**Background**

Contractors, campers and householders need mains power away from the grid: for saws and pumps, a camper's 30 A inlet, or a furnace and refrigerator in an outage. Some loads are electronic and need a clean sine wave. We want a portable gasoline inverter generator, enclosed, that one adult can carry, start and look after.

**Goals**

- At least 2,800 W continuous at 120 V, 60 Hz.
- At least 1.5 hours at full load on one filling.
- Engine speed falls when the load is light.
- Starts by hand without a battery, with a pull of no more than 1.2 m.
- Two sets can be linked to share a load.
- Air filter, engine oil and spark plug can be reached without opening the main body.
- Factory cost of no more than 420 dollars.

**Constraints**

- 30,000 a year.
- No larger than 600 mm long, 370 mm wide and 560 mm high, over everything that sticks out.
- No more than 30 kg dry. The hand opening is at least 110 by 35 mm.
- Outlets: NEMA 5-20R duplex, NEMA L5-30R, a 12 V accessory socket to SAE J563 and USB-A. Linking leads have 4 mm shrouded plugs. The earth terminal takes an M6 lug.
- Used outdoors in rain: IP23.
- Stops itself on low oil, and on carbon monoxide to ANSI/PGMA G300. The exhaust needs a spark arrester.
- We build small outdoor power equipment on one manual line with hand tools. Electronics come from a separate bench, so the power electronics must arrive tested and be replaceable as a unit.

## Design

**What 2,800 W asks of the engine**

1. *Rating.* I rate the set at 3,200 W, or 26.7 A at 120 V, to leave room above the brief. With an estimated 490 W lost in alternator and inverter, the shaft must give 3.7 kW.

2. *Engine speed.* A two-pole alternator that makes 60 Hz directly must stay at 3,600 rpm. At a mean pressure of 6.2 bar, 159 cc then gives 6.2 bar x 159 cc x 30 firings a second = 2.96 kW. After 300 W of alternator loss that is short of 2,800 W, and the speed could never fall. With an inverter the engine may run at 3,000 to 4,800 rpm, and at the top it gives 3.9 kW. Bore is 65 mm and stroke 48 mm. A stepper on the throttle sets the speed to suit the load.

3. *Alternator.* Twelve magnets in a steel cup turn round an 18-tooth stator with a 1 mm gap, which gives 480 Hz at 4,800 rpm. Fifteen teeth carry the main winding. The other three feed the igniter, the inverter's controller and the 12 V socket, so no battery is needed. The main winding feeds a bus of about 225 V, above the 170 V crest of 120 V mains.

**Fitting a hot engine into a carried box**

4. *Crankshaft lengthwise.* Starter, fan, alternator, cylinder and muffler stand in one row. From starter case to muffler back it is 352 mm. Laid across the body, with 8 mm to shake and a 2.8 mm wall at each end, it needs 374 mm, more than the 370 allowed. Lengthwise, one air stream enters at the front, passes the inverter's fins, then cylinder and muffler, and leaves at the rear. I estimate 3 m³ a minute. That carries about 58 W/K, so 3.5 kW of heat warms it by 60 K.

5. *No metal frame.* A cradle of 25 x 1.5 mm steel tube needs about 4 m at 0.87 kg/m, or 3.5 kg. On pieces that add up to nearly 28 kg, that breaks the 30 kg limit. Instead, two shells of glass-filled polypropylene meet on the middle plane and form the handle. Three M6 screws a side hold the base tray between them. The engine stands on the tray on four rubber mounts.

6. *Handle.* At mid-span it is a hollow oval, 36 by 27 mm with a 2.8 mm wall. With fuel and oil, the pieces' nearly 28 kg load it with about 305 N. Taken as a simple beam over 218 mm, that gives 305 x 218 / 4 = 16.6 N·m on 1,490 mm³, or about 11 MPa, and a jerked lift can double it to 22 MPa. Plain polypropylene yields at roughly 30 MPa, or less when warm, so the set could fall on someone's foot. Both shells are therefore moulded in the base tray's glass-filled polypropylene. Screw wells, seam, fatigue and creep still have to be worked out.

7. *Tank ahead of the cylinder.* Over the engine, this 139 mm high tank would end at about 530 mm with 8 mm of clearance to the valve cover. That leaves 30 mm for hand opening and handle within 560 mm, and the tank would lie above the hot cylinder head. I put it over inverter and starter, behind an aluminium heat shield. Its floor is at 273 mm and the carburettor's inlet at 289 mm, so gravity would strand the last fuel. A diaphragm pump worked by crankcase pulses lifts it.

**Starting by hand**

8. *Rope and decompressor.* A 1,000 mm pull turns the reel about three times. Two pawls swing out and drive a cup on the crankshaft. At cranking speed a pin on the camshaft holds the exhaust tappet up by about 0.8 mm; a flyweight turns it away as the engine speeds up.

**Where the money goes**

9. *Materials by heat and load.* The cost aim keeps side covers and front cap in plain polypropylene. It is too weak for the handle, so the shells are glass-filled. The rear cap, which faces the muffler, is glass-filled nylon. Timing gears are sintered with their teeth, which saves cutting them.

10. *Engine metals.* The aluminium crankcase is cast round an iron liner. A gas peak taken as 3.6 MPa puts 12 kN on the piston. The aluminium rod's small end, 16 by 20 mm, then sees 38 MPa and the wider big end less.

**Rain, gas and live terminals**

11. *Front.* Grille slats climb 9 mm inward, so rain runs back out. A flame-retardant box shuts the panel's terminals off from the tank.

12. *Shut-offs.* The carbon monoxide module must hold a line to the igniter. If it loses power or finds gas after the first 10 s of a start, the spark stops. The oil float switch also reports to the igniter.

13. *Inverter as a unit.* Board and power modules are potted in a finned die casting. The leads plug on above the resin and the earth is bolted on, so the bench tests it complete and the line swaps it complete.

**Making, at 30,000 a year**

- Polypropylene and nylon mouldings: mostly 0.5 to 1° of draft; slides where wells and notches face sideways.
- A380 die castings (crankcase, covers, heat sink, rope guide): 0.5 mm of stock where joints are machined.
- Aluminium gravity castings: piston, and head with sand cores for ports and cooling air.
- Forgings: crankshaft, camshaft, rod and cap. Rod and cap are bored as a pair.
- Sintered steel: gears, valve seats, guides, rockers, pawls.
- Pressed sheet: rotor cup, shrouds, muffler, bearers, panel.
- Blown HDPE tank with a welded neck; gaskets cut from sheet.
- Bought: carburettor, stepper, igniter, sensors, outlets, breakers, power modules, capacitors, bearings, fasteners.

**Assembly**

1. Crankshaft, piston and rod, tappets and timed camshaft go into the crankcase; then its cover, and the head with its valve gear.
2. Stator with its leads, rotor with fan, fan cover, starter.
3. Duct, muffler, shrouds, carburettor, air box, bearers and mounts.
4. Engine and tested inverter onto the tray.
5. Far shell with tank, fuel cock and modules; then hoses and harnesses from the open near side.
6. Near shell, feet, wired front panel, both end caps.
7. Last earth and output leads through the service opening; electrical tests; covers and hatch.

**Check against the brief**

- 2,800 W: 3,200 W by calculation; to be tested.
- 1.5 hours: 4 L in use is 2.96 kg. At 3.7 kW and an assumed 370 g/kWh it lasts 2.2 hours; to be tested.
- Speed falls at light load: provided by the stepper; to be tested.
- Clean sine wave: output filter fitted; distortion to be tested.
- Pull: met, 1.0 m of 1.2 m. Effort to be tested.
- Linked sets: sockets fitted; sharing to be tested.
- Service: met. Filter and dipstick lie behind the service cover, the plug under its hatch, the drain over a grommet in the tray.
- Size: met, 534 x 328 x 501 mm (limit 600 x 370 x 560); the width is over the fuel dial.
- Mass: budget 24.2 kg, but the pieces add up to nearly 28 kg. That is only 2 kg under the 30 allowed, so open until wires and resin are counted and a set weighed.
- Hand opening: met, about 210 mm long and 44 mm high (110 by 35 asked); the full height holds over the middle 160 mm. The fuel cap stands 17 mm beside the handle's front part, which leaves about 135 mm of that clear of it.
- Outlets and earth stud: met by standard bought parts, except the 12 V supply, below.
- IP23, low-oil stop, carbon monoxide stop and spark arrester: provided; to be tested.
- Manual line: not shown; station times and tools for press fits and rivets must be worked out.
- Cost: not costed; parts and labour must be priced against 420 dollars before release. Polypropylene, sintered gears and the missing frame serve it.

**Trade-offs and open points**

- The air box's screw comes within about 4 mm of the service cover's lining, half the 8 mm allowed for shake. The lining needs a hole there, and the engine's shake must be tested.
- Bus capacitors run at an estimated 3.3 A of ripple against a 3.5 A rating, given at 85 °C. That is too close: work out their temperature and life, or fit larger ones.
- The head runs at an estimated 205 °C, which needs measuring; A356's strength at that heat must be calculated.
- The 12 V output is unregulated and meant for charging batteries. It crests near 23 V loaded and higher unloaded, so socket and USB charger (24 V at most) need a regulator, which isn't in the model yet.
- The meter goes dark when the duplex breaker trips.
- Leads inside the service opening must be undone before the front cap comes off.
- The glass in the shells costs some money and up to about 0.7 kg.

I release the set only after the handle has passed a load test warm.

design.py (build123d, millimetres) builds the pieces and their assembly, and ends with product, the parts list, where each made piece names the folder of its shop programs. Its other words: bodies: what moves as one, the first standing still; joins: how the copies of a body hold; joints: a tree, each at 0 in the pose drawn; stops: copies that meet at the end of a range; loops: pins that close a linkage; couples: gears, screws, belts and cables; followers: pushed along until they touch; springs: their two ends; cables: drawn only; order: each copy with the way it comes from, and how far; show: about six seconds of the product at work; along: threaded on before the wire is fixed; yearly: how many are made in a year; spec: the ratings, loads, sizes and flows of such a product; drives: what moves each axis; tools: tool points with their payload; harnesses: wires and cables with their ends, holds and runs, cut to length; fills: oil, gas, sand, potting or vacuum in a vessel, not drawn. Part 1 of 8:

FILE: design.py
"""Portable gasoline inverter generator, 3200 W. The panel faces -y, the service side +x; the origin is on the floor under the handle."""
import functools
import math

from build123d import *


def polar(r, angle, at=(0, 0)):
    return at[0] + r * math.cos(math.radians(angle)), at[1] + r * math.sin(math.radians(angle))


def circle_of(count, r, start=0, at=(0, 0)):
    return [polar(r, start + k * 360 / count, at) for k in range(count)]


# General
DRAFT = 1  # degrees, mouldings
CAST_DRAFT, FORGE_DRAFT = 1.5, 5
ROOT_R = 0.8  # at the roots of ribs, fins and bosses
STOCK, ROUGH_STOCK = 0.5, 1  # left for machining on die castings; on forgings and gravity castings
LEAD_IN = 0.5  # chamfer at the mouth of a seat and the end of a shaft
PITCH = {3: 0.5, 4: 0.7, 5: 0.8, 6: 1, 8: 1.25}
TAP_DRILL = {3: 2.5, 4: 3.3, 5: 4.2, 6: 5, 8: 6.8}
CLEAR = {3: 3.4, 3.5: 3.9, 4: 4.5, 4.2: 4.6, 5: 5.5, 6: 6.6, 8: 9}  # clearance hole for each screw
PILOT = {3.5: 2.8, 4.2: 3.3}  # pilot hole for each tapping screw
SIDES = (1, -1)
WAYS = {"X": Vector(1, 0, 0), "Y": Vector(0, 1, 0), "Z": Vector(0, 0, 1)}
PLANES = {"X": Plane.YZ, "Y": Plane.XZ, "Z": Plane.XY}  # a sketch across X is drawn in (y, z), across Y in (x, z), across Z in (x, y)

# Standard parts
PAN_HEADS = {3: (5.6, 2.4), 4: (8, 3.1), 4.2: (8, 3.5), 5: (9.5, 3.7), 6: (12, 4.6)}  # across, high
HEXAGONS = {5: (8, 3.5, 4.7), 6: (10, 4, 5.2), 8: (13, 5.3, 6.8), 10: (16, 6.4, 8.4), 14: (21, 8.8, 12.8)}  # flats, head, nut
NUT_FLANGES = {5: (11.8, 1), 6: (14.2, 1.1), 8: (17.9, 1.2)}  # DIN 6923: across, thick
LIMITER, LIMITER_FLANGE = (6.4, 8), (13.5, 0.8)  # a flanged steel sleeve takes an M6 screw's load off the plastic
LIMITER_HOLE = LIMITER[1] - 0.15

# Housing. Half sections from the bottom up: x, z, reach of the corner's round
WALL = 2.8
LAP = WALL + 0.2  # depth of the ledges under caps, covers and hatch
SEAM = 0.4
TONGUE, TONGUE_PLAY = (1.5, 2.7, 2.5), 0.3  # the shells lap along handle, roof and floor: from and to this depth in the wall, length
TONGUE_ZONES = [(-212, 420, 212, 520), (168, 0, 186, 20), (-186, 0, -168, 20)]  # y0, z0, y1, z1
FAR = 300  # beyond the housing
WAIST_Y = 195
WAIST = [(0, 11.5, 20), (134, 14, 11), (155.5, 35.5, 14), (157.5, 225, 55), (155, 345, 22), (136.5, 389, 20), (110.5, 425.5, 7), (0, 429.5, 52)]
KNUCKLE = [(0, 12.1, 20), (121, 14.4, 14), (155, 58, 20), (156.8, 225, 55), (154.3, 343, 22), (135.8, 388, 20), (109, 425.1, 9), (0, 429, 52)]
KNUCKLE_Y = [230, 229, 229, 230, 231, 228, 214, 224]  # where each corner turns into the end cap's slope
RIM = [(0, 45, 20), (115, 45, 9), (146.5, 86, 10), (151, 225, 55), (148, 329, 19), (133, 367, 18), (107, 385.5, 15), (0, 388, 50)]
RIM_ROUND = 5
END_Y = 267  # half the length
FACE_STEP = 4.5  # the end face lies this far inside the rim
END_FACE = [(110, 53, 10), (136, 88, 16), (140.5, 225, 900), (138, 327, 70), (125.5, 358, 45), (103, 374, 30), (0, 376.5, 900)]
CAP_SEAM = [(189.5, 0, 0), (189.5, 52, 14), (222, 85.5, 22), (222, 328, 40), (189.5, 374.5, 25), (189.5, 520, 0)]  # y, z, radius
HANDLE_APRON = [(54, -220, 8), (84, -180, 0), (84, 180, 0), (54, 220, 8)]  # x, y: the shells run on under the handle's feet
FLANGE_IN, FLANGE_WALL = 31.5, 2.2  # from the end of the product to the shells' end flange; its thickness at the seam
FLANGE_WINDOW = [(104, 27, 4), (104, 52, 6), (134, 76, 8), (134, 326, 8), (106, 348, 6), (106, 378, 8)]
CAP_BOSS = 5
CAP_SCREWS = [(118.5, 349), (116.5, 38)]  # x, z
CAP_WELL = 15
NOTCH_IN, NOTCH_Z, NOTCH_X, NOTCH_H = 18.5, 220, 147.5, 19
COVER_EDGE = [(175, 57, 14), (212.5, 89.5, 18), (212.5, 329, 34), (176, 379.5, 10)]  # y, z, radius
FAR_COVER_FRONT = -32
COVER_GAP, COVER_LEDGE = 0.9, 9
COVER_SCREWS = [(-174.5, 91.5), (174.5, 91.5)]
FAR_COVER_SCREWS = [(0, 91.5), COVER_SCREWS[1]]
COVER_PEGS = [(0, 358), (150, 358)]
COVER_WELL, COVER_SEAT_X, GROMMET_X = 14, 148, 136.5
BASE_SCREWS = [(y, 37.5) for y in (-173, 0, 173)]
BASE_SEAT_X = 139
HATCH = (2, 394, 109, 92)  # front y, lower edge z, rear y, inner edge x
HATCH_PEGS, HATCH_SEAT_X, HATCH_LEDGE = [(17, 405), (94, 405)], 106, 5
LINING_AT, LINING_X = (90, 222), 153.8
LINING_SIZE, LINING_PINS = (210, 180), [(sy * 92, sz * 76) for sy in SIDES for sz in SIDES]
COVER_RIBS, COVER_RIB_PITCH = (-192, 126, -84, 234), 36  # y0, z0, y1, z1 of the grid that stiffens the service cover ahead of the post
INSERT_L = 8
BOSS_D = 11
# Handle, from the foot to the middle: outer edge (x, y, z, round), inner edge (x, y, z, round)
HANDLE = [((52, 230, 414, 21), (40, 97, 414, 18)), ((38, 192, 450, 19), (27, 110.5, 434, 17)), ((18, 125, 499.5, 12), (18, 109, 473, 14))]
HANDLE_MIDDLE = ((18, 0, 501, 12), (18, 0, 474, 14))
HANDLE_SCREWS = [(-150.5, 449), (-72, 487), (72, 487), (150.5, 449)]
HANDLE_WELL, HANDLE_SEAT_X, HANDLE_DRAFT = 12, 10, 1.2
HANDLE_RIBS = [((0, 470), (0, 505)), ((36, 470), (36, 505)), ((94, 468), (100, 505)), ((104, 464), (134, 500)), ((104, 449), (200, 449)), ((150.5, 428), (150.5, 490))]  # y, z of each end
GRIP_LENGTH, GRIP_PITCH, GRIP_ROWS, GRIP_Z = 100, 5, 7, 486
FOOT_AT, FOOT_SIZE, FOOT_H = (96, 168), (44, 70), 11
FOOT_SEAT, FOOT_HOLE = 7, LIMITER[1] + 0.6
FEET = [(sx * FOOT_AT[0], sy * FOOT_AT[1]) for sx in SIDES for sy in SIDES]
FILLER = (-68, -89)
FLOOR_OPENING = (132, 330)
FILLER_HOLE, FILLER_SEAT_Z = 64, 425
DIAL_AT, GUIDE_AT = (-180, 205), (-108, 185)  # y, z on the far side
GUIDE_SIZE, FAR_SEAT_X = (70, 112), 152  # a finger passes on either side of the starter grip
GUIDE_SCREWS = [(GUIDE_AT[0], GUIDE_AT[1] + s * 64) for s in SIDES]
COCK_SCREWS = [(DIAL_AT[0], DIAL_AT[1] + s * 21) for s in SIDES]
MODULE_X, MODULE_PITCH = 140, 62  # igniter, CO module and fuel pump hang inside the far shell
IGNITER_AT, CO_MODULE_AT, PUMP_AT = (-85, 80), (-182, 145), (-168, 95)
MODULE_SCREWS = [(y + s * MODULE_PITCH / 2, z) for y, z in (IGNITER_AT, CO_MODULE_AT, PUMP_AT) for s in SIDES]
TANK_BRACKET_SCREWS = [(-178, 256), (-58, 256)]
SIDE_X = 120  # the side walls lie beyond this
RIB_T = 1.6  # at the tip
BRACE_Y = (-72, -46)  # the post across the service opening

# End caps
PANEL_Y, PANEL_T, PANEL_BOSS = -243.5, 1.21, 12
PANEL_EDGE = [(109, 162, 16), (109, 322, 40), (85, 352, 14)]
RECESS_MOUTH = [(114, 151, 20), (114, 325, 44), (88, 359, 18)]
GRILLE_W, GRILLE_Z, GRILLE_CELLS, GRILLE_BAR, GRILLE_DEPTH = 222, (64, 140), (10, 6), 2.4, 14
SLAT_RISE, SLAT_LAND = 9, 1  # the slats climb inward and shed the rain
SLATS = [GRILLE_Z[0] + k * (GRILLE_Z[1] - GRILLE_Z[0]) / GRILLE_CELLS[1] for k in range(1, GRILLE_CELLS[1])]
LOUVRE_ROWS, LOUVRE_COLUMNS, LOUVRE_BAR, LOUVRE_DEPTH = 17, 4, 2.8, 9
EXHAUST_HOLE = 41  # the tailpipe shakes freely in it, and no finger passes

# Base tray
TRAY_Z, TRAY_TOP, TRAY_FLOOR, TRAY_PAD = 22, 48, 3, 4
TRAY_EDGE = [(102, -228, 8), (124, -200, 8), (124, 200, 8), (102, 228, 8)]
TRAY_RIB, LEAD_RIB_Y, TRAY_RIB_X = (2.4, 11), -100, 32  # thick, high; the harnesses cross the floor on clips on the ribs
DRAINS, DRAIN_HOLE = [(56, -60), (56, -72)], 5.8  # the holes grip the overflow and drain hoses, which leave here, through the opening in the shells' floor
OIL_HATCH_D = 32  # under the engine's drain plug

# Control panel: x, z of each device. Devices are drawn with z out of the plate's face
PANEL_SCREWS = [(s * x, z) for x, z in ((82, 341), (89.5, 177)) for s in SIDES]
METER_AT, METER_SIZE, METER_CUTOUT, METER_WINDOW = (-44, 324.5), (57, 31), (53, 27), (36, 11.5)
LAMPS, LAMP_HOLE = [(x, 333) for x in (0, 16, 32, 52)], 8  # oil, overload, output, CO
RESET_AT, RESET_NECK = (77, 323.5), 10
BREAKERS, BREAKER_NECK = [(39.5, 305), (77, 305), (77, 281)], 11  # DC, 20 A, 30 A
ROCKER_AT, ROCKER_CUTOUT, ROCKER_SWING = (8, 300), (13, 19), 24
PARALLELS, PARALLEL_NECK = [(35, 255), (79.5, 255)], 12
USB_AT, USB_CUTOUT = (36.5, 220), (21, 23)
DC_AT, DC_NECK, DC_BORE = (79.5, 218.5), 28, 21
GROUND_AT = (5.5, 199.5)
DUPLEX_AT, DUPLEX_FLAP = (-73.5, 243.5), (46, 84)
DUPLEX_PITCH, DUPLEX_FACE, DUPLEX_SCREWS = 38.9, (33.8, 28.4), [(-14, 0), (14, 0)]  # NEMA 5-20R
LOCKING_AT, LOCKING_FLAP = (-18.5, 241.5), (48, 53)
LOCKING_FACE, LOCKING_SCREWS = 39.5, [(-15.5, 18), (15.5, -18)]  # NEMA L5-30R
FLAP_H, FLAP_WALL, FLAP_ROUND, FRAME_T, FLAP_HINGE = 14.5, 1.8, 9, 3, (29, 2.4, 5.5)  # hinge: length, beyond the top edge, above the plate
RECEPTACLE_H = 8.5  # the outlets' faces stand above the frames' lips and hinges, so that a plug goes fully home
TERMINAL_T, TOOTHED_T, PARALLEL_STUD = 1, 0.7, (5, 20, 30)  # thread; depth of its root and its end
GROUND_LUGS, OUTPUT_LUGS = (180, 0, 145), [(27, 304, 62), (238, 203, 168)]  # the way that each ring terminal points
# Terminals on the backs of the devices: depth of the back, places
BREAKER_BACK, BREAKER_POLES = 31, [(-9, 0), (9, 0)]
DUPLEX_BACK, DUPLEX_POLES = 24, {"live": (12, -8), "second live": (12, 8), "neutral": (-12, -8), "second neutral": (-12, 8), "earth": (0, -28)}
LOCKING_BACK, LOCKING_POLES = 30, {"live": (12, 0), "neutral": (-12, 0), "earth": (0, -14)}
BLADE_L, BLADE_PAIRS = 7, {"Meter": (22, 8, 6.3), "Lamp holder": (14, 1.5, 1.5), "Reset switch": (18, 3, 2.8), "Economy switch": (13, 3, 4.8), "USB socket": (28, 5, 6.3), "DC socket": (34, 6, 6.3)}  # depth, from the middle, width
# A flame-retardant box shuts the terminals off from the tank
BOX_EDGE, BOX_WALL, BOX_FLANGE = [(104, 189, 10), (104, 335, 10), (90, 354, 10)], 2, 5
BOX_Y, BOX_STEP_Z = (PANEL_Y + PANEL_T + WALL, -191.5, -178), 250  # rim, back beside the tank, back under it
BOX_SCREWS = [(s * 122, z) for s in SIDES for z in (200, 305)]
BUSHINGS, BUSHING_RIM = {"Output": ((57, 222), 22, 10), "DC": ((27, 207), 16, 6.6), "Signal": ((12, 232), 22, 6.8)}, 4  # place; the hole, which passes the plugs; the bore, which grips the sleeve
CAP_HINGES = {"parallel": (13, 4.5, 4), "usb": (21, 6, 11), "dc": (21.5, 5, 11)}  # above the middle, above the plate, width

# Engine, 159 cc. Its pieces are drawn about the point where the cylinder's axis meets the crankshaft's
CRANK_Y, CRANK_Z = 55, 148
BORE, STROKE, ROD_L = 65, 48, 84
THROW = STROKE / 2
CROWN, SKIRT = 22, 16  # above and below the piston pin
SKIRT_PLAY, LAND_PLAY = 0.1, 0.46  # cold; at full load the crown outgrows the bore by 0.25
PIN_Z, PIN_D, PIN_BORE, PIN_L = THROW + ROD_L, 16, 10, 54
RINGS = [(17, 1.2), (13.5, 1.2), (9.2, 2.5)]  # underside above the pin, height
RING_GROOVE_D, RING_PLAY, PISTON_DRAINS, CIRCLIP_GROOVE = BORE - 5.8, 0.05, (-25, 25, 155, 205), (PIN_D + 1.2, 1.1)
DECK_Z = PIN_Z + CROWN + 0.5
LINER_D, LINER_Z, ROUGH_BORE, HONING = 70, 52, BORE - 2 * STOCK, 0.025  # it is cast in with stock in its bore and on its rim, and bored and honed in the crankcase
LINER_RIBS, LINER_RIB = range(66, 125, 7), (71.4, 3)  # they key it in the barrel: diameter, height
CRANKPIN_D, ROD_W, SMALL_END_W, ROD_CAP_H, ROD_SHOULDER = 28, 22, 20, 14, 15
ROD_BOLTS, ROD_BOLT_SEAT, ROD_CHAMFER = [(19, 0), (-19, 0)], 15, 0.7
ROD_REACH, ROD_REGISTER, DIPPER_L = 26.2, (47, 2), 44  # the cap fits between two lips of the rod: wide, deep
OIL_HOLE, BIG_END_FEED = 2, (6.5, 0)  # the feed lies ahead of the dipper, which drives oil into it
CHEEK_Y, WEB_Y, WEIGHT_R = 11.3, (11.8, 26.8), 44  # the weights balance the crankpin, the big end and half the piston
CRANKPIN_BORE, CRANKPIN_BORE_AT = 14, (0, THROW + 1.5)
JOURNAL_D, BEARING_D, BEARING_W, BEARING_SPLIT = 25, 52, 15, 33.6  # 6205
BEARING_SEATS, CRANK_FLOAT = (BEARING_D - 0.024, BEARING_D + 0.01), 0.2  # N7 in the crankcase, which is warmed to take the shaft with its bearings; H6, a push fit, in the cover; end play
BEARING_Y = (-28, 50)  # inner faces
SEAL_D, SEAL_W, SEAL_Y, SEAL_TRACK = 38, 7, -53, JOURNAL_D - 0.05  # pressed in from outside; the bearing passes freely over its track
BEARING_RELIEF, SEAL_STOP_D, GEAR_SEAT_D, CRANK_END_Y = 45, 36, 26, BEARING_Y[1] + BEARING_W
BOSS_Y = (-47, 70)  # outer faces of the bearings' bosses
CASE_WALL, CASE_Y = 4, (-41, 48)
CASE_ROOM = (-74, -86, 58, 60)  # x0, z0, x1, z1
GASKET_T = 0.5
CASE_JOINT = [(0, -91.3, 0), (62, -90, 14), (62, 64, 8), (47, 64.5, 8), (9, 93.5, 10), (0, 93.7, 0), (-101, 91.7, 48), (-101, 18, 40), (-78, -5, 8), (-78, -90, 14)]  # x, z, radius
COVER_BOLTS = [(-80, -58), (0, -93.5), (64, -76), (65, -12), (64, 44), (29, 68), (-28, 86), (-102, 50), (-85, -4)]
CASE_FLANGE, CASE_COVER_T = 17, 13
PAN_BOLTS, PAN_Y = [(-38, 10), (38, 10)], 80
MODULE, TEETH, GEAR_Y = 1.5, (28, 56), (37, 47)
CAM_ANGLE = 143  # from +x, toward +z
CAM_AT = polar(MODULE * sum(TEETH) / 2, CAM_ANGLE)
GEAR_ROOM, BACKLASH, CRANK_GEAR_HUB = 92, 0.1, 33
CAM_JOURNAL, CAM_BASE, CAM_NOSE, VALVE_LIFT, CAM_HALF_OPEN = 12, 12, 3.5, 5, 54
CAM_RAMP, CAM_RAMP_RATE = (3, 15), 1.6  # degrees to gather speed, and at even speed; mm a radian: 0.46 high, so that the valves seat at 0.4 m/s with any lash up to the hot 0.4
CAM_Y, CAM_BORE_L, CAM_FLOAT, CAM_WASHER_T = (-26, 51.3), 13, 0.15, 2.75  # thrust faces
CAM_SEAT_D, CAM_FLAT, CAM_HUB_D, CAM_HUB_Y, CAM_WEB_Y, CAM_RIM_R = 15.5, 7.1, 31, 28, 43, 34
# Decompressor: a half-round pin lies on the camshaft and lifts the exhaust tappet 0.8; from 950 to 1850 rpm its weight turns it flat side out
RELEASE_R, RELEASE_PIN_D, RELEASE_PEAK, RELEASE_SWING, RELEASE_T, RELEASE_PLAY = 10.3, 5, 620, 60, 5, 0.04
RELEASE_ARC, RELEASE_EYE, RELEASE_POST = 120, (-11.5, 13), (-28, -8)  # the weight, and the ends of its spring
RELEASE_ANGLE, RELEASE_Y = 90 + RELEASE_PEAK / 2, CAM_WEB_Y + 0.1 + RELEASE_T / 2
RELEASE_SPRING_L, RELEASE_POST_D = math.dist(RELEASE_EYE, RELEASE_POST) - 1.5, 3
VALVE_X, VALVE_Y = -4, {"inlet": -14.5, "exhaust": 14.5}
VALVE_PEAK = {"inlet": 470, "exhaust": 250}  # crank degrees after firing top dead centre
VALVES = [(VALVE_X, y) for y in VALVE_Y.values()]
TAPPETS = [(CAM_AT[0], y) for y in VALVE_Y.values()]
LOBE_Y = {valve: (y - math.copysign(2, y), y + math.copysign(7, y)) for valve, y in VALVE_Y.items()}  # off centre, so the tappets turn
TAPPET_D, TAPPET_L, TAPPET_FOOT, TAPPET_SOCKET, TAPPET_GUIDE_Z, PUSHROD_D = 8, 42, (22, 2.5), 5, 79, 5
PUSHROD_BALL, PUSHROD_CONE, ROCKER_SOCKET = 4.4, 15, (4.763, 1.5)  # the socket guides the pushrod's upper end: diameter, depth
HEAD_GASKET_T, FIRE_RING = 0.91, (66, 70)  # as clamped; the copper ring seals the gas on the liner's rim, the soft sheet round it the oil
HEAD_Z = DECK_Z + HEAD_GASKET_T
ROOF_Z, PORT_Z, INLET_Z, HEAD_TOP = HEAD_Z + 9, 156, 162, 178  # the inlet port climbs, so that the cooling air passes under it
DECK = (-64, -44, 40, 44)
HEAD_LAND = [(-64, -26, 9), (-34, -44, 9), (40, -44, 12), (40, 44, 12), (-34, 44, 9), (-64, 26, 9)]  # what the gasket covers of it
FINS, FIN_T, BARREL_FINS = (-73, -60, 57, 60), 3.3, range(71, 121, 7)
HEAD_FIN_Y, HEAD_FIN_T, HEAD_FINS = (-58, 52), 3.6, [136.5 + 7 * k for k in range(5)]
HEAD_FIN_FRONTS = [-63] * 4 + [-60]  # the fins reach into the fan's duct, as far as the die's blades bear
AIR_WAY_X, AIR_WAY_Z, AIR_WAY_WALL = (-48.5, -20), (137.5, 170.6), 3  # a cored way leads the cooling air between pushrod tunnel and ports; metal round the head bolts
AIR_WAY_RIBS, AIR_WAY_RIB_T, FIRE_DECK = (153.5, 163), 3, (74, 146)  # over the fire ring and round the seats its floor stays thick: diameter, height
TUNNEL = (-58, -21, -46, 21)  # for the pushrods, in head and gasket
CASE_TUNNEL = [(-59, -22, 7), (-31, -23, 2), (-46, 0, 33), (-31, 23, 2), (-59, 22, 7)]
OIL_RETURN = [(-57.5, -7.5, 2), (-44, -7.5, 5), (-44, -21, 1.5), (-34.5, -21, 1.5), (-46.7, 0, 33.5), (-34.5, 21, 1.5), (-44, 21, 1.5), (-44, 7.5, 5), (-57.5, 7.5, 2)]
CHAMBER = [(-18.5, -29, 14), (12, -29, 14), (27, 12, 12), (12, 29, 14), (-18.5, 29, 14)]  # compression 8.2
HEAD_BOLTS, HEAD_BOLT_DEPTH = [(sx * 27, sy * 33.5) for sx in SIDES for sy in SIDES], 20
CASE_DOWELS, CASE_DOWEL = COVER_BOLTS[:5:4], (6.4, 8, 8)  # sleeves round two bolts: bore, outside, length
HEAD_DOWELS, HEAD_DOWEL, HEAD_DOWEL_SEAT, HEAD_WASHER = HEAD_BOLTS[::3], (8.4, 10, 12), 6.4, (8.4, 16, 1.6)
VALVE_D, THROAT_D = {"inlet": 24, "exhaust": 21}, {"inlet": 20, "exhaust": 18}
STEM_D, VALVE_TIP, PORT_D = 5.5, 204, 20
VALVE_SEAT_D = {valve: d + 2 for valve, d in VALVE_D.items()}  # 4.5 of metal stands between the seats
VALVE_SEAT_H, VALVE_SEAT_FIT, GUIDE_D, GUIDE_Z, HEAD_DRAIN = 5, 0.07, 12, (161, 186), (-52, 0)
SPRING_L, RETAINER_H, RETAINER_CONE, RETAINER_SPIGOT = 20, 4, (7, 8.8), 15.4
VALVE_SPRING, RELEASE_SPRING = (2, 20, 3.5, 28.5), (0.3, 5, 36, 19)  # wire, outside, active coils, free length
VALVE_LASH, COLLET_GROOVE = 0.1, (4, HEAD_TOP + SPRING_L - 1 - ROOF_Z)
ROCKER_X, ROCKER_Z, ROCKER_SHAFT_D, ROCKER_W = (CAM_AT[0] + VALVE_X) / 2, 210, 8, 12
ROCKER_PAD_Z, ROCKER_TILT, ROCKER_HUB_D, ROCKER_NOSE, ADJUSTER_L = ROCKER_Z - 3, 13, 15, 3, 12
ADJUSTER_CROWN, LASH_CAP = (8, 4.2), (7.5, 1.2, 2.3)  # radius, width; a hard cap on each stem: diameter, crown, skirt
ROCKER_CLIP_Y, ROCKER_GROOVE = VALVE_Y["exhaust"] + ROCKER_W / 2 + 0.1, (6, 0.8)  # DIN 6799
ROCKER_POST_Y = VALVE_Y["exhaust"] - ROCKER_W / 2 - 0.1
ROCKER_BOX, ROCKER_BOX_TOP, ROCKER_BOX_WALL, ROCKER_BOX_FLANGE = (-66, -48, 16, 48), 233, 2.5, 6  # low enough to lift over the rockers inside the housing
ROCKER_BOX_BOLTS = [(x, s * 40) for x in (-58, 8) for s in SIDES]
BREATHER, BREATHER_Z, BREATHER_T, BREATHER_OUTLET = (-48, -14, 6, 14), 221, 0.76, (13.2, 0, 225.5)  # the chamber under the valve cover's roof
BREATHER_SCREWS, REED_RIVET, REED_PORT, REED_T = [(-14, s * 19) for s in SIDES], (-15, 0), (-39, 0), 0.3
INLET_X, EXHAUST_Y, STUD_PITCH, STUD_DEPTH = 60, 54, 40, 11
INLET_PORT, EXHAUST_PORT = (VALVE_Y["inlet"], INLET_Z), (VALVE_X, PORT_Z)
PLUG_TIP, PLUG_LEAN, PLUG_REACH, PLUG_WELL = (18.5, 11, ROOF_Z + 1), 35, 12.7, 22
OIL_FILLER, OIL_THREAD, OIL_NECK, OIL_NECK_LEAN = (75, 26, -42), 18, (25, 27), 45  # 0.45 L stands at its lower lip, 4 under the weights; the dipper cuts it 20 deep
OIL_WAY, OIL_WAY_D = ((CASE_ROOM[2] + 2, -57), (CASE_ROOM[2] - 5, -38)), (22, 16)  # the sump bulges out to meet the filler
OIL_DRAIN, OIL_DRAIN_Z, DRAIN_THREAD, DRAIN_WASHER = (0, 14), CASE_ROOM[1] - 8.5, (10, 1.25), (10.2, 16, 1.5)
OIL_HATCH = (OIL_DRAIN[0], CRANK_Y + OIL_DRAIN[1])
OIL_SWITCH_AT, OIL_SWITCH_Y, OIL_SWITCH_BOSS, OIL_SWITCH_WASHER = (-36, -60), 69, 25, (16.2, 20, 1.5)  # x, z in the cover; its spot face
PULSE_AT, LEFT_BOSS_X = (0, -5), -87  # y, z
COIL_AT, COIL_X = (-2, 45), 73
COIL_SCREWS = [(COIL_AT[0] + s * 18, COIL_AT[1]) for s in SIDES]
EARTH_AT = (-14, -18)  # y, z of the engine's earth bolt
SHROUD_X, SHROUD_SCREWS, SHELF_Z = (-76, 60), [(-26, 123.5), (4, 67)], 58.5  # a shelf on the cover is the floor of the hot air's way
MOUNT_D, MOUNT_H, BEARER_T, BEARER_SECTION = 30, 30, 3.04, (38, 20)
LUG_Z = TRAY_TOP + MOUNT_H + BEARER_T - CRANK_Z
BEARER_Y, LUG_X, LUG_PITCH, MOUNT_X, MOUNT_PITCH = -8, 89, 28, 96, 160
BEARER_X, BEARER_L = MOUNT_X + 22, MOUNT_PITCH + 28
LUG_T, LUG_FACE_X, LUG_SEAT = 6.5, 78.5, (15, 6.35)  # the seat of a bolt's head: width, run-out
ENGINE_BOLTS = [(sx * LUG_X, BEARER_Y + sy * LUG_PITCH / 2) for sx in SIDES for sy in SIDES]
MOUNTS = [(sx * MOUNT_X, CRANK_Y + BEARER_Y + sy * MOUNT_PITCH / 2) for sx in SIDES for sy in SIDES]

# Alternator, fan and starter, in the engine's frame
STATOR_D, STATOR_BORE, STATOR_PLAY, STATOR_Y = 140, 50, 0.12, (-96, -56)  # 0.47 mWb, or 1.5 T, in a tooth
SLOTS, TOOTH_W, YOKE_R, SHOE_R, LINER_T = 18, 8, 40, 66.5, 0.95
CONTROL_TOOTH, EXCITER_TOOTH, CHARGE_TOOTH = AUXILIARY_TEETH = 11, 12, 13  # the main winding has all the others
PHASES = {"U": 8, "V": 9, "W": 10}  # the tooth that each lead leaves; the phase runs back from it over every third tooth to the star point
COIL_BUILDS = {"stator": (2.11, 6.2), "control": (1, 1), "exciter": (2.11, 6.2), "charge": (2.11, 6.2)}  # at the root of the tooth, and under its shoe: up to the separators
SEPARATOR, SEPARATOR_T = (YOKE_R + LINER_T, SHOE_R + 1.5, 7.5), 0.5  # a wall in each slot: from, to, beyond the stack
STATOR_BOLTS, STATOR_VENT = circle_of(3, 30.5, 90), (31, 7, 84)  # between the bolts: radius, width, degrees
POLES, AIR_GAP, MAGNET_T, MAGNET_ARC = 12, 1, 3.5, 12
CUP_R = STATOR_D / 2 + AIR_GAP + MAGNET_T
CUP_T, CUP_CORNER, CUP_Y = 3.42, 10.5, (-108, -48)  # inside of the floor, rim
TAPER_Y, TAPER_D, NOSE_Y, NOSE_THREAD = (-115, -78), (17.4, 24.8), -133, (14, 1.5)  # 1 in 5
NOSE_RELIEF, CENTRE_HOLE = (11.8, 2.65), 4
KEYS, KEY_W = [(-86, 9.4, 10), (43, 10.5, 10)], 4  # y, floor, length: rotor and timing gear
HUB_Y, HUB_SPIGOT, HUB_D, HUB_FLANGE = -118, 30, 35, (62, 6.5)  # the flange runs 1.5 clear of the stator's bolts
ROTOR_HOLES, ROTOR_VENTS, ROTOR_VENT_D = circle_of(9, 23, 30), circle_of(6, 45), 14
ROTOR_BOLTS, ROTOR_RIVETS = ROTOR_HOLES[::3], ROTOR_HOLES[1::3] + ROTOR_HOLES[2::3]  # the bolts hold fan and starter cup; the rivets take the firing stroke's 130 N m
RIVET_D, RIVET_HOLE, RIVET_SEAT, FAN_SPACER = 5, 5.1, (9.5, 3.5), (6.4, 9)  # the heads are sunk in the flange: across, and what is left under them
TIMING_HOLE_D, TIMING_HOLE_Y = 5, CUP_Y[1] - 7
FAN_D, FAN_EYE, FAN_BLADES, FAN_T, FAN_TIP_Y = 170, 108, 18, 3, -138
FAN_Y = CUP_Y[0] - CUP_T
STARTER_CUP_R, STARTER_CUP_T, STARTER_CUP_CORNER, STARTER_CUP_Y, STARTER_CUP_TURN = 34, 1.52, 4.6, -160, 28
PICKUP_GAP, PICKUP_SCREWS, SPARK_ADVANCE = 0.5, [(-87, s * 17) for s in SIDES], 25
LEAD_ANGLE, LEAD_NOTCH = 210, 28  # where the leads of stator and pickup leave
LEAD_LANES = {"pickup": -10.4, "U": -7.2, "V": -4.3, "W": -1.4, "control": 1.4, "exciter": 3.9, "charge a": 6.4, "charge b": 8.9}  # side by side; each thin pair is twisted
LEAD_GRIPS, LEAD_SLOT_Y, LEAD_SLIT = [(-8.6, 0.1, 2.3), (0.1, 5.2, 2.1), (5.2, 10.2, 1.9)], -44.5, 1.1  # guard and grommet squeeze phase leads, twisted pairs and charge leads by 0.1 to 0.2: from, to, height
LEAD_GUARD, LEAD_GUARD_H, GUARD_SPACER = (70.5, -12, 88, 12), 4, (4.3, 6, 2.5)  # it holds the leads on the crankcase's wall, and stays 3 clear of the rotor's rim
GUARD_EARS = [(85, s * 17) for s in SIDES]
GUARD_SCREWS = [polar(off, LEAD_ANGLE + 90, polar(r, LEAD_ANGLE)) for r, off in GUARD_EARS]
FAN_COVER_D, FAN_COVER_Y, FAN_INLET, COWL_T = 200, -145, 124, 2.5
FAN_JOINT_Y, FAN_RIM_T, FAN_EAR_T = -49, 3.5, 7
FAN_COVER_BOLTS = [polar(108, a) for a in (20, 160, 240, 300)]
FAN_DOWELS = FAN_COVER_BOLTS[:2]
SHROUD_Y, SHROUD_Z, SHROUD_T = (FAN_JOINT_Y + 0.2, PAN_Y - 0.5), (64.5, 175), 0.76
SHROUD_TAB, SHROUD_TABS = (18, 22), (96, 156)  # out from the wall, wide; their heights
DUCT_BOLTS = [(SHROUD_X[s > 0] + s * 10, z) for s in SIDES for z in SHROUD_TABS]  # the shrouds carry the upper part of the muffler duct
STARTER_BOLTS, STARTER_D, STARTER_Y, STARTER_EAR_T = circle_of(3, 82, 90), 146, (-152, -188), 4
REEL_D, REEL_Y, ROPE_R, POST_D, POST_SPIGOT = 124, (-176, -162), 50, 20, 14
ROPE_AT, ROPE_OUTLET_X, EYELET_D = (sum(REEL_Y) / 2, ROPE_R - 7), -66, 7  # y, z
# The friction plate lags behind the reel, and its slots swing the pawls out by their pegs; on the way back they draw them in
PAWLS, PAWL_Y, PAWL_ANGLE, PAWL_SWING, PAWL_PEG_R = circle_of(2, 20, 0), -151, 97, 37, 9
PAWL_SIZE, PAWL_SOCKET = (22, 11, 5), (5.6, 7.8)  # long, across hub and tip; radii of its socket on the reel
PAWL_BUTTRESS = [(10.5, 3, 2), (10.5, 6.5, 2), (7, 12.5), (6, 12.5), (PAWL_SOCKET[0], 9)]  # from the pawl's pin: across its flank, and along it
PLATE_Y, PLATE_T, PLATE_LAG, WAVE_H = PAWL_Y + 0.3, 1.21, 30, 1
STARTER_STROKE = 1000
GUIDE_DEPTH, GUIDE_EARTH, GRIP_H = 26, (0, 36, -38), 31

# Exhaust and intake, in the engine's frame
MUFFLER, MUFFLER_Y, MUFFLER_DEPTH, MUFFLER_BRIM, MUFFLER_T = (-95, 48, 95, 182), 130, 34, 9, 0.91
PIPE_D, PIPE_WALL, PIPE_HOLE, FLANGE_T = 22.225, 1.2, 22.3, 4.76
TAILPIPE, TAILPIPE_Y = (52, 87), (150, 203)
PAN, PAN_ROUND, PAN_T, PAN_RIM_Y = (-118, -8, 118, 202), 40, 0.61, 169
DUCT_SEAL_H, DUCT_SQUEEZE, DUCT_TAPE = 10, 1.5, (70, 3)
STAY_T, STAY_Z, STAY_W = 1.9, (1, 30, 78), 96  # foot, web, head
INSULATOR_T, CARB_L, CARB_BORE = 7, 44, 18
THROTTLE_X, CHOKE_X, THROTTLE_SWING = 12, 34, 70
CHOKE_ARM, CHOKE_ARM_Z, CHOKE_STAY_Y = 12, 17, -28
CHOKE_PULL = polar(CHOKE_ARM, 180 - THROTTLE_SWING / 2, (CHOKE_X, 0))
STEPPER_Z, STEPPER_SCREWS = 26, [(THROTTLE_X + s * 9, -s * 13) for s in SIDES]
AIR_BOX, AIR_BOX_DEPTH, AIR_LID_DEPTH, AIR_WALL = (-70, 72, 36, 188), 22, 8, 2.2  # y0, z0, y1, z1
AIR_BOX_X = INLET_X + INSULATOR_T + CARB_L
AIR_LID_X = AIR_BOX_X + AIR_BOX_DEPTH + AIR_LID_DEPTH
AIR_POST, BREATHER_AT, ELEMENT_T = (-17, 122), (-58, 152), 12

# Tank and filler
TANK_X, TANK_Y, TANK_Z, TANK_TOP, TANK_WALL = 140, (-186, -50), 273, 412, 3
TANK_TOP_RIBS, TANK_PAD_AT, PAD_T = (-160, -140), (116, 40), 3
NECK_D, NECK_BORE, NECK_WALL, NECK_TOP, NECK_THREAD = 54, 45, 2.5, 480, 14
NECK_FOOT, NECK_FLANGE, NECK_HOLE, NECK_LEDGE = TANK_TOP + 1.5, 57, 48.5, (41.5, 471)  # the strainer's ledge: bore, height
TANK_ROUND, TANK_OUTLET, OUTLET_D, OUTLET_DROP = 22, (0, sum(TANK_Y) / 2), 14, 16  # the outlet lies on the parting line, where the blow pin stood
SHIELD_Y, SHIELD_T, SHIELD_X, SHIELD_FOOT = TANK_Y[1] + 2, 1.21, 120, (14, 14)  # each foot: wide, long
SHIELD_EDGE = [(SHIELD_X, 86, 20), (100, 120, 8)]  # x, height above the brackets, radius
SHIELD_SCREWS = [(s * (SHIELD_X - SHIELD_FOOT[0] / 2), SHIELD_Y + 8.5) for s in SIDES]
FUEL_CAP_D, FUEL_CAP_Z, FUEL_CAP_FLUTES = 66, (461, 491), 16
STRAINER_T, CAP_GASKET_T, CAP_PITCH, VENT_R = 1.2, 1.6, 2.5, 9
STRAINER_L, STRAINER_SLOTS, STRAINER_SLOT = 60, 16, (0.8, 48)  # slots up its side let the petrol in and the tank's air out: width at the top, length
CAP_DRAIN_W, CAP_FALL = 3.6, 0.7  # the cap's top falls toward two notches in its rim
VENT_HOOD, VENT_ROOF, VENT_PORT = (5, 6), (10, 8), (2, 3.4, 4.8)  # the vent opens to both sides under a roof: width, sill, top
VENT_SEAL, VENT_STEM_SEAL, VENT_SEAL_FLOOR = (3, 1.5), (6, 1.5), 1.8  # bore, cord; above the cap's ceiling
DIAL_RUN, DIAL_SWING = 45, 90  # from stop to run, and to choke
LEVER_SWING = DIAL_SWING - DIAL_RUN  # the dial takes the choke lever along only beyond run
COCK_ARM = CHOKE_ARM * math.sin(math.radians(THROTTLE_SWING / 2)) / math.sin(math.radians(LEVER_SWING / 2))
COCK_PORT_Z, COCK_END_Z, COCK_REACH, COCK_PORT = -30, -36, 28, 2.5
STOP_SWITCH_Z, STOP_SWITCH_TABS = -18, [(20, s * 5) for s in SIDES]
LEVER_Z, LEVER_PIVOT, LEVER_DOG_R = (COCK_END_Z - 2.6, COCK_END_Z - 4.6), 6, 8.5
COCK_WIRE = Pos(0, COCK_ARM, COCK_END_Z - 6) * Rot(0, 0, 180 - LEVER_SWING / 2)  # the choke wire leaves the lever along x
HOSE_BORE, HOSE_D, HOSE_GRIP = 5, 8, 8
HOSE_BEND = 3 * HOSE_D
SPIGOT_D, SPIGOT_BORE, OUTLET_STEM, OUTLET_REACH, CARB_INLET = 5.5, 3.5, 10, 18, (CARB_L / 2, -34, -21)
PUMP_PORTS, PUMP_PULSE_PORT, PUMP_REACH = [(-9, 18), (9, 18)], (12, 6.5), 30  # in, out; the pulse works behind the diaphragm
SHEATH_D, LINE_CLIP_T, LINE_CLIP_RISE = 5, 1.2, 15
BRACKET_Y, BRACKET_L, BRACKET_SECTION, BRACKET_T = sum(TANK_Y) / 2, 170, (34, 22), 1.52
BRACKET_HOLES = [(y - BRACKET_Y, TANK_Z - PAD_T - z) for y, z in TANK_BRACKET_SCREWS]
BRACKET_END_HOLES = [(SHIELD_SCREWS[0][0] - MODULE_X, s * (SHIELD_SCREWS[0][1] - BRACKET_Y)) for s in SIDES]
CAP_CEILING = NECK_TOP + CAP_GASKET_T

# Inverter
SINK_X, SINK_Z, SINK_Y = 106, (TRAY_TOP + 1, 187), (-228, -204, -176)  # fin tips, floor of the tray, rim; the resin stands 13 over the board, round the feet of chokes, capacitors, tabs and headers
SINK_FIN_PITCH, SINK_FOOT_H, SINK_EARTH = 9, 9, (112, 160)
INVERTER_BOLTS = [(s * 112, SINK_Y[2] - 10) for s in SIDES]
BOARD_SIZE, BOARD_T, BOARD_Y = (202, 130), 1.6, -192
BOARD_Z = sum(SINK_Z) / 2
# Places on the board, from its middle, seen from the rear: the power flows from right to left
BOARD_SCREWS = [(u, s * 58) for s, middle in zip(SIDES, (19, 0)) for u in (-94, middle, 94)]
POWER_MODULES, POWER_MODULE_PITCH = [(70, 14), (-5, 16)], 52  # thyristor bridge, H-bridge
POWER_PINS = [(12, 12), (12, 0), (12, -12), (-12, 15), (-12, -15)], [(u, v) for u in (12, -12) for v in (14, -4)]  # each a pair of legs
POWER_LEG, CAPACITOR_LEGS = 1.6, [(5, 0), (-5, 0)]
CAPACITORS, CHOKES, FILM_CAPACITOR = [(33, 38), (33, 2), (-4, 47.5), (70, 47.5)], [(-52, 36), (-52, -18)], (-89.5, 9)  # four cans share 15.9 A of ripple, worth 3.3 A each at 120 Hz
PHASE_LANDS, OUTPUT_LANDS = [(92, POWER_MODULES[0][1] + 12 * k) for k in (1, 0, -1)], [(-86, 40), (-94, -19.5)]

# Every lead plugs on above the resin, so that the inverter is potted, tested and changed by itself
POWER_TAB, TAB_LEGS, TAB_DETENT = (9.5, 1.2, 27), [(2.5, 0), (-2.5, 0)], 22  # wide, thick, high
POWER_TABS = [(at, 0) for at in PHASE_LANDS] + [(at, 90) for at in OUTPUT_LANDS]  # place, turn
BOARD_PLUGS = {name: (u, -59) for name, u in (("Supply", 78), ("Sensor", 60), ("Stepper", -18), ("Panel", 24.5))}
PLUG_POLES, PLUG_PITCH = dict(zip(BOARD_PLUGS, (2, 3, 5, 8))), 2.5  # no two alike
HEADER_W, HEADER_FOOT, HEADER_WALL, HEADER_H = 6, 15, 0.8, 24  # the foot is narrow, to stand between the board's parts
CURRENT_SENSOR, SENSOR_LEGS, CHOKE_LEGS = (-88, -50), [(5 * s, 21.4) for s in SIDES], [(17, 17), (0, 0)]
CHOKE_CORE, CHOKE_BUILD = (24, 46, 36), 3.5  # bore, outside, height; the pair has 0.53 mH, and 0.14 mH at the crest of the load, where the ripple is 11 A
RECTIFIER_AT, RECTIFIER_T, RECTIFIER_H, RECTIFIER_TABS = (121, 130), 8, 19, circle_of(4, 13, 45)  # on an ear of the heat sink, which takes its 16 W

# Wiring
PLUGS = {**{f"JST XA {poles}": (2.3 + PLUG_PITCH * poles, 6.4, 5) for poles in (*PLUG_POLES.values(), 6)},  # along the row, across it, depth in the socket
         "JST PA 5": (12, 5.3, 4.5), "Mini-Fit 2x1": (9.6, 5.4, 9), "Mini-Fit 2x3": (13.8, 9.6, 9), "Micro-Fit 2x3": (9.9, 6.9, 6)}
PLUG_PLAY = 0.15
# The sockets of the bought units, each in its unit's frame: the plug, and its mouth with x along the row and z outward
IGNITER_SOCKETS = {"alternator": ("Mini-Fit 2x3", Plane((25, 11.5, 11), (0, 0, 1), (1, 0, 0))), "coil": ("Mini-Fit 2x1", Plane((-16, 8, 20), (0, 1, 0), (0, 0, 1))),
                   "control": ("Micro-Fit 2x3", Plane((-25, -13, 11), (0, 0, 1), (-1, 0, 0)))}
CO_SOCKET, STEPPER_SOCKET = ("JST XA 6", Plane((-11, -16, 5.5), (1, 0, 0), (0, -1, 0))), ("JST PA 5", Plane((0, -17.5, 10.5), (0, 0, 1), (0, -1, 0)))
OIL_SWITCH_BACK, COIL_TAB = 14, (COIL_X + 15, COIL_AT[0], COIL_AT[1] - 18)  # roots of their 6.3 tabs
COIL_TOWER, PLUG_CAP_ENTRY, PLUG_CAP_TURN = (COIL_X + 14, COIL_AT[0], COIL_AT[1] + 27), (0, 24, 63), -40  # the ends of the plug lead; the cap is turned so that it stays away from the muffler's duct
BOWL_NIPPLES, BOWL_NIPPLE, BOWL_FLOOR = [(CARB_L / 2 + 3, -9), (CARB_L / 2 + 9, -3)], (4.3, 8), -52  # overflow and drain under the carburettor: places; across, long
LUG_REACH, LUG_RISE = 18, 2.9  # from a ring terminal's eye to the mouth of its barrel
SADDLE_W, SADDLE_H, TIE_WAY = 10, 4.5, (5, 1.5, 3.2)  # a cable tie passes under the saddle either way: wide, floor, roof
FLOOR_TIES = {"ignition left": (-60, LEAD_RIB_Y), "ignition middle": (0, LEAD_RIB_Y), "ignition right": (60, LEAD_RIB_Y), "alternator": (-MOUNT_X, -112), "charge left": (-TRAY_RIB_X, -120), "charge right": (TRAY_RIB_X, -120),
              "control right": (MOUNT_X, -138), "control middle": (TRAY_RIB_X, -138), "control inner": (-TRAY_RIB_X, -138), "control left": (-MOUNT_X, -153)}
POST_TIES, BRACKET_TIE_Y = {"post top": 196, "post foot": 116}, -100  # heights on the front rib of the service side's post; on the lip of its tank bracket
PANEL_TIES, BOX_TIES, GUIDE_TIE = {"lamps": (43, 321), "plate": (15, 274), "duplex": (-22, 282)}, {"signal tail": (88, 236), "dc tail": (88, 207)}, (-18, -30)
BOX_RIB = (16, 1.8, 7.5)  # on the box's back, for the clips of its tails: long, thick, high
WRAP_T, WRAP_W, WRAP_LIFT = 1, 10, 3  # the strip is bent up, so that the harness stands off edges and hot metal
WRAP_CLIPS = {"Bearer clip": (6, 7, 14), "Oil lead clip": (8, 3, 17), "Branch clip": (4.2, 4, 12), "Pump clip": (4.2, 6, 11), "Drain clip": (6, 6, 11, 18)}  # screw, bore, from the screw to each bore


# ---------------------------------------------------------------- sketches

def outline(corners, r=0):
    """A sketch through corners (u, v) or (u, v, radius); r rounds those that name no radius."""
    spots, ends, edges = [Vector(c[0], c[1]) for c in corners], [], []
    for k, (here, corner) in enumerate(zip(spots, corners)):
        radius = corner[2] if len(corner) > 2 else r
        if radius <= 0:
            ends.append((here, None, here))
            continue
        back, on = (spots[k - 1] - here).normalized(), (spots[(k + 1) % len(spots)] - here).normalized()
        half = math.acos(back.dot(on)) / 2
        leg = radius / math.tan(half)
        ends.append((here + back * leg, here + (back + on).normalized() * (radius / math.sin(half) - radius), here + on * leg))
    for k, (start, middle, end) in enumerate(ends):
        if (start - ends[k - 1][2]).length > 1e-6:
            edges.append(Edge.make_line(ends[k - 1][2], start))
        if middle is not None:
            edges.append(Edge.make_three_point_arc(start, middle, end))
    return Face(Wire(edges))


def grown(corners, by):
    """Anticlockwise corners (u, v, radius), moved outward."""
    spots, out = [Vector(c[0], c[1]) for c in corners], []
    for k, (here, corner) in enumerate(zip(spots, corners)):
        a, b = (here - spots[k - 1]).normalized(), (spots[(k + 1) % len(spots)] - here).normalized()
        spot = here + Vector(a.Y + b.Y, -a.X - b.X) * (by / (1 + a.dot(b)))
        out.append((spot.X, spot.Y, max(corner[2] + math.copysign(1, a.cross(b).Z) * by, 0.5) if corner[2] else 0))
    return out


def both(half):
    """The corners of a right half, from the bottom up, and their mirror image."""
    return [*half, *((-c[0], *c[1:]) for c in reversed(half) if c[0])]


def oblong(u0, v0, u1, v1, r=0):
    return outline([(u0, v0), (u1, v0), (u1, v1), (u0, v1)], r)


def tile(w, h, r=0, at=(0, 0)):
    return oblong(at[0] - w / 2, at[1] - h / 2, at[0] + w / 2, at[1] + h / 2, r)


def crowned(u0, v0, u1, v1, r=0, draft=DRAFT):
    """An oblong whose upper and lower sides fall away from u = 0, so that a die draws off along u."""
    rise = max(-u0, u1) * math.tan(math.radians(draft))
    return outline([(u0, v0), (0, v0 - rise, 0), (u1, v0), (u1, v1), (0, v1 + rise, 0), (u0, v1)], r)


def disc(d, at=(0, 0)):
    return Face(Wire.make_circle(d / 2, Plane(origin=(*at, 0))))


def discs(d, spots):
    return [disc(d, at) for at in spots]


def hexagon(flats, at=(0, 0)):
    return outline(circle_of(6, flats / math.sqrt(3), 0, at))


def link(a, b, d, d_b=None):
    """Two circles and the tangents between them."""
    ra, rb = d / 2, (d_b or d) / 2
    way, spread = math.degrees(math.atan2(b[1] - a[1], b[0] - a[0])), math.degrees(math.acos((ra - rb) / math.dist(a, b)))
    round_a = [polar(ra, way + turn, a) for turn in (spread, 180, -spread)]
    round_b = [polar(rb, way + turn, b) for turn in (-spread, 0, spread)]
    return Face(Wire([Edge.make_three_point_arc(*round_a), Edge.make_line(round_a[2], round_b[0]), Edge.make_three_point_arc(*round_b), Edge.make_line(round_b[2], round_a[0])]))


def sector(r0, r1, start, end):
    inner, outer = ([polar(r, a) for a in (start, (start + end) / 2, end)] for r in (r0, r1))
    return Face(Wire([Edge.make_line(inner[0], outer[0]), Edge.make_three_point_arc(*outer), Edge.make_line(outer[2], inner[2]), Edge.make_three_point_arc(*inner[::-1])]))


def around(sketch, count, start=0):
    return [sketch.rotate(Axis.Z, start + k * 360 / count) for k in range(count)]


def gear_outline(module, teeth, phase, backlash=BACKLASH):
    """Involute teeth of 20 degrees; the middle of one lies at the angle phase."""
    pitch = module * teeth / 2
    base, root, tip = pitch * math.cos(math.radians(20)), pitch - 1.25 * module, pitch + module
    roll = lambda r: math.tan(math.acos(min(base / r, 1))) - math.acos(min(base / r, 1))
    half = lambda r: math.degrees((math.pi * module - backlash) / 4 / pitch + roll(pitch) - roll(r))
    foot, edges = max(base, root), []
    for k in range(teeth):
        a, step = phase + k * 360 / teeth, 360 / teeth
        for s in SIDES:
            edges.append(Edge.make_three_point_arc(*(polar(r, a + s * half(r)) for r in (foot, pitch, tip))))
            if foot > root:
                edges.append(Edge.make_line(polar(root, a + s * half(root)), polar(foot, a + s * half(foot))))
        edges.append(Edge.make_three_point_arc(*(polar(tip, a + t) for t in (-half(tip), 0, half(tip)))))
        edges.append(Edge.make_three_point_arc(*(polar(root, a + t) for t in (half(root), step / 2, step - half(root)))))
    return Face(Wire.combine(edges)[0])


# ---------------------------------------------------------------- features

def laid(sketch, axis, at):
    return Pos(WAYS[axis] * at) * (PLANES[axis] * sketch)


def prisms(sketches, axis, start, end, draft=0):
    """Sketches extruded along an axis; with draft they narrow from start to end."""
    way, out = WAYS[axis] * (end - start), []
    for sketch in sketches if isinstance(sketches, list) else [sketches]:
        solid = Solid.extrude(laid(sketch, axis, start), way)
        if draft:
            walls = [f for f in solid.faces() if abs(f.normal_at().dot(WAYS[axis])) < 0.5]
            solid = solid.draft(walls, Plane(WAYS[axis] * start, z_dir=way), draft)
        out.append(solid)
    return out


def prism(sketch, axis, start, end, draft=0):
    return prisms(sketch, axis, start, end, draft)[0]


def pad(sketches, axis, start, end, draft=0):
    add(prisms(sketches, axis, start, end, draft))


def pocket(sketches, axis, start, end, draft=0):
    add(prisms(sketches, axis, start, end, draft), mode=Mode.SUBTRACT)


def trim(sketch, axis, start, end):
    add(prism(sketch, axis, start, end), mode=Mode.INTERSECT)


def spun(profile, axis="Z", at=(0, 0)):
    """A profile (radius, place along the axis[, corner radius]) revolved about the axis through at."""
    flat = outline([(c[0], -c[1] if axis == "Y" else c[1], *c[2:]) for c in profile])
    return PLANES[axis] * (Pos(*at) * Solid.revolve(Plane.XZ * flat, 360, Axis.Z))


def turned(profile, axis="Z", spots=((0, 0),)):
    add([spun(profile, axis, at) for at in spots])


def bored(profile, axis="Z", spots=((0, 0),)):
    add([spun(profile, axis, at) for at in spots], mode=Mode.SUBTRACT)


def stepped(start, *steps):
    """The profile of a shaft that begins at start and has steps (diameter, end)."""
    profile = [(0, start)]
    for d, end in steps:
        profile += [(d / 2, profile[-1][1]), (d / 2, end)]
    return [*profile, (0, profile[-1][1])]


def tub(sketch, axis, start, end, edge, draft=0):
    """A prism whose far edges are rounded."""
    solid = prism(sketch, axis, start, end, draft)
    return solid.fillet(edge, [e for e in solid.edges() if abs(e.center().dot(WAYS[axis]) - end) < 1e-3])


def ridged(sketches, axis, parting, ends, draft):
    """Prisms that narrow from a parting plane to each of two ends."""
    return [solid for end in ends for solid in prisms(sketches, axis, parting, end, draft)]


def roots(part, axis, level):
    """The edges round all that stands on a part's faces at one level."""
    floors = [f for f in part.faces().filter_by(PLANES[axis]) if abs(f.center().dot(WAYS[axis]) - level) < 1e-3]
    return [e for floor in floors for wire in floor.inner_wires() for e in wire.edges()]


def tapped(d, spots, axis, mouth, end, mode=Mode.SUBTRACT):
    """Blind threads, drilled two pitches deeper."""
    add([spun(stepped(mouth, (d, end), (TAP_DRILL[d], end + math.copysign(2 * PITCH[d], end - mouth))), axis, at) for at in spots], mode=mode)


def insert_seats(spots, axis, mouth, end):
    """Seats of M5 inserts, cored on with a taper."""
    floor = mouth + math.copysign(INSERT_L, end - mouth)
    bored([(0, mouth), (3, mouth), (3, floor), (2.9 - abs(end - floor) * math.tan(math.radians(DRAFT)), end), (0, end)], axis, spots)


def led_in(profile, size=LEAD_IN):
    """A stepped bore with a chamfer at its mouth."""
    centre, (r, mouth), *rest = profile
    return [centre, (r + size, mouth), (r, mouth + math.copysign(size, rest[0][1] - mouth)), *rest]


def lofted(axis, *sections):
    """A body with straight flanks through sections (sketch, place along the axis)."""
    return Solid.make_loft([laid(sketch, axis, at).outer_wire() for sketch, at in sections], ruled=True)


def within(solids, body):
    return [s for solid in solids for s in (solid & body).solids()]


def without(solids, *bodies):
    for body in bodies:
        solids = [s for solid in solids for s in (solid - body).solids()]
    return solids


def sunk(rings, depth):
    """Rings of corners, moved into the body that they bound."""
    out = []
    for i, ring in enumerate(rings):
        row = []
        for j, here in enumerate(ring):
            along = [(rings[k][j] - here) * (k - i) for k in (i - 1, i + 1) if 0 <= k < len(rings)]
            normals = [a.cross(b).normalized() for a in along for b in (here - ring[j - 1], ring[(j + 1) % len(ring)] - here)]
            mean = sum(normals, Vector()) / len(normals)
            row.append(here - mean * (depth / mean.dot(mean)))
        out.append(row)
    for end, near in ((0, 1), (-1, -2)):
        a, b, c = rings[end][:3]
        square = (b - a).cross(c - a)
        out[end] = [p + (q - p) * ((a - p).dot(square) / (q - p).dot(square)) for p, q in zip(out[end], out[near])]
    return out


def blended(rings, blends, depth=0):
    """A loft through rings of corners (x, y, z, reach of the corner's round), rounded at each inner ring over the shares (before, after) of its flanks; depth gives the body that far inside."""
    spots = [[Vector(*c[:3]) for c in ring] for ring in rings]
    rows = []
    for ring, corners in zip(sunk(spots, depth) if depth else spots, rings):
        row = []
        for j, here in enumerate(ring):
            back, on = ring[j - 1] - here, ring[(j + 1) % len(ring)] - here
            reach = corners[j][3] - depth / math.tan(math.radians(back.get_angle(on)) / 2)
            row += [here + back * min(reach / back.length, 0.47), here, here + on * min(reach / on.length, 0.47)]
        rows.append([*row, row[0]])
    between = lambda i, k, share: [p + (q - p) * share for p, q in zip(rows[i], rows[k])]
    bands, last = [], rows[0]
    for i, (before, after) in enumerate(blends, 1):
        if before < 1:
            bands.append([last, between(i, i - 1, before)])
        last = between(i, i + 1, after)
        bands.append([between(i, i - 1, before), rows[i], last])
    if not blends or blends[-1][1] < 1:
        bands.append([last, rows[-1]])
    spans = [span for j in range(0, len(rows[0]) - 1, 3) for span in (slice(j, j + 3), slice(j + 2, j + 4))]
    faces = [Face.make_bezier_surface([row[span] for row in band]) for band in bands for span in spans]
    faces += [Face(Wire([Edge.make_bezier(*row[span]) for span in spans])) for row in (rows[0], rows[-1])]
    return Solid(Shell(faces)).fix()


def facing(spot, way):
    """The place of a piece whose z points that way."""
    return Plane(origin=spot, z_dir=way).location


def seats(spots, axis, at, way=1):
    """Places at the spots of a sketch across an axis, z along it (1) or against it (-1)."""
    return [facing(PLANES[axis].from_local_coords(spot) + WAYS[axis] * at, WAYS[axis] * way) for spot in spots]
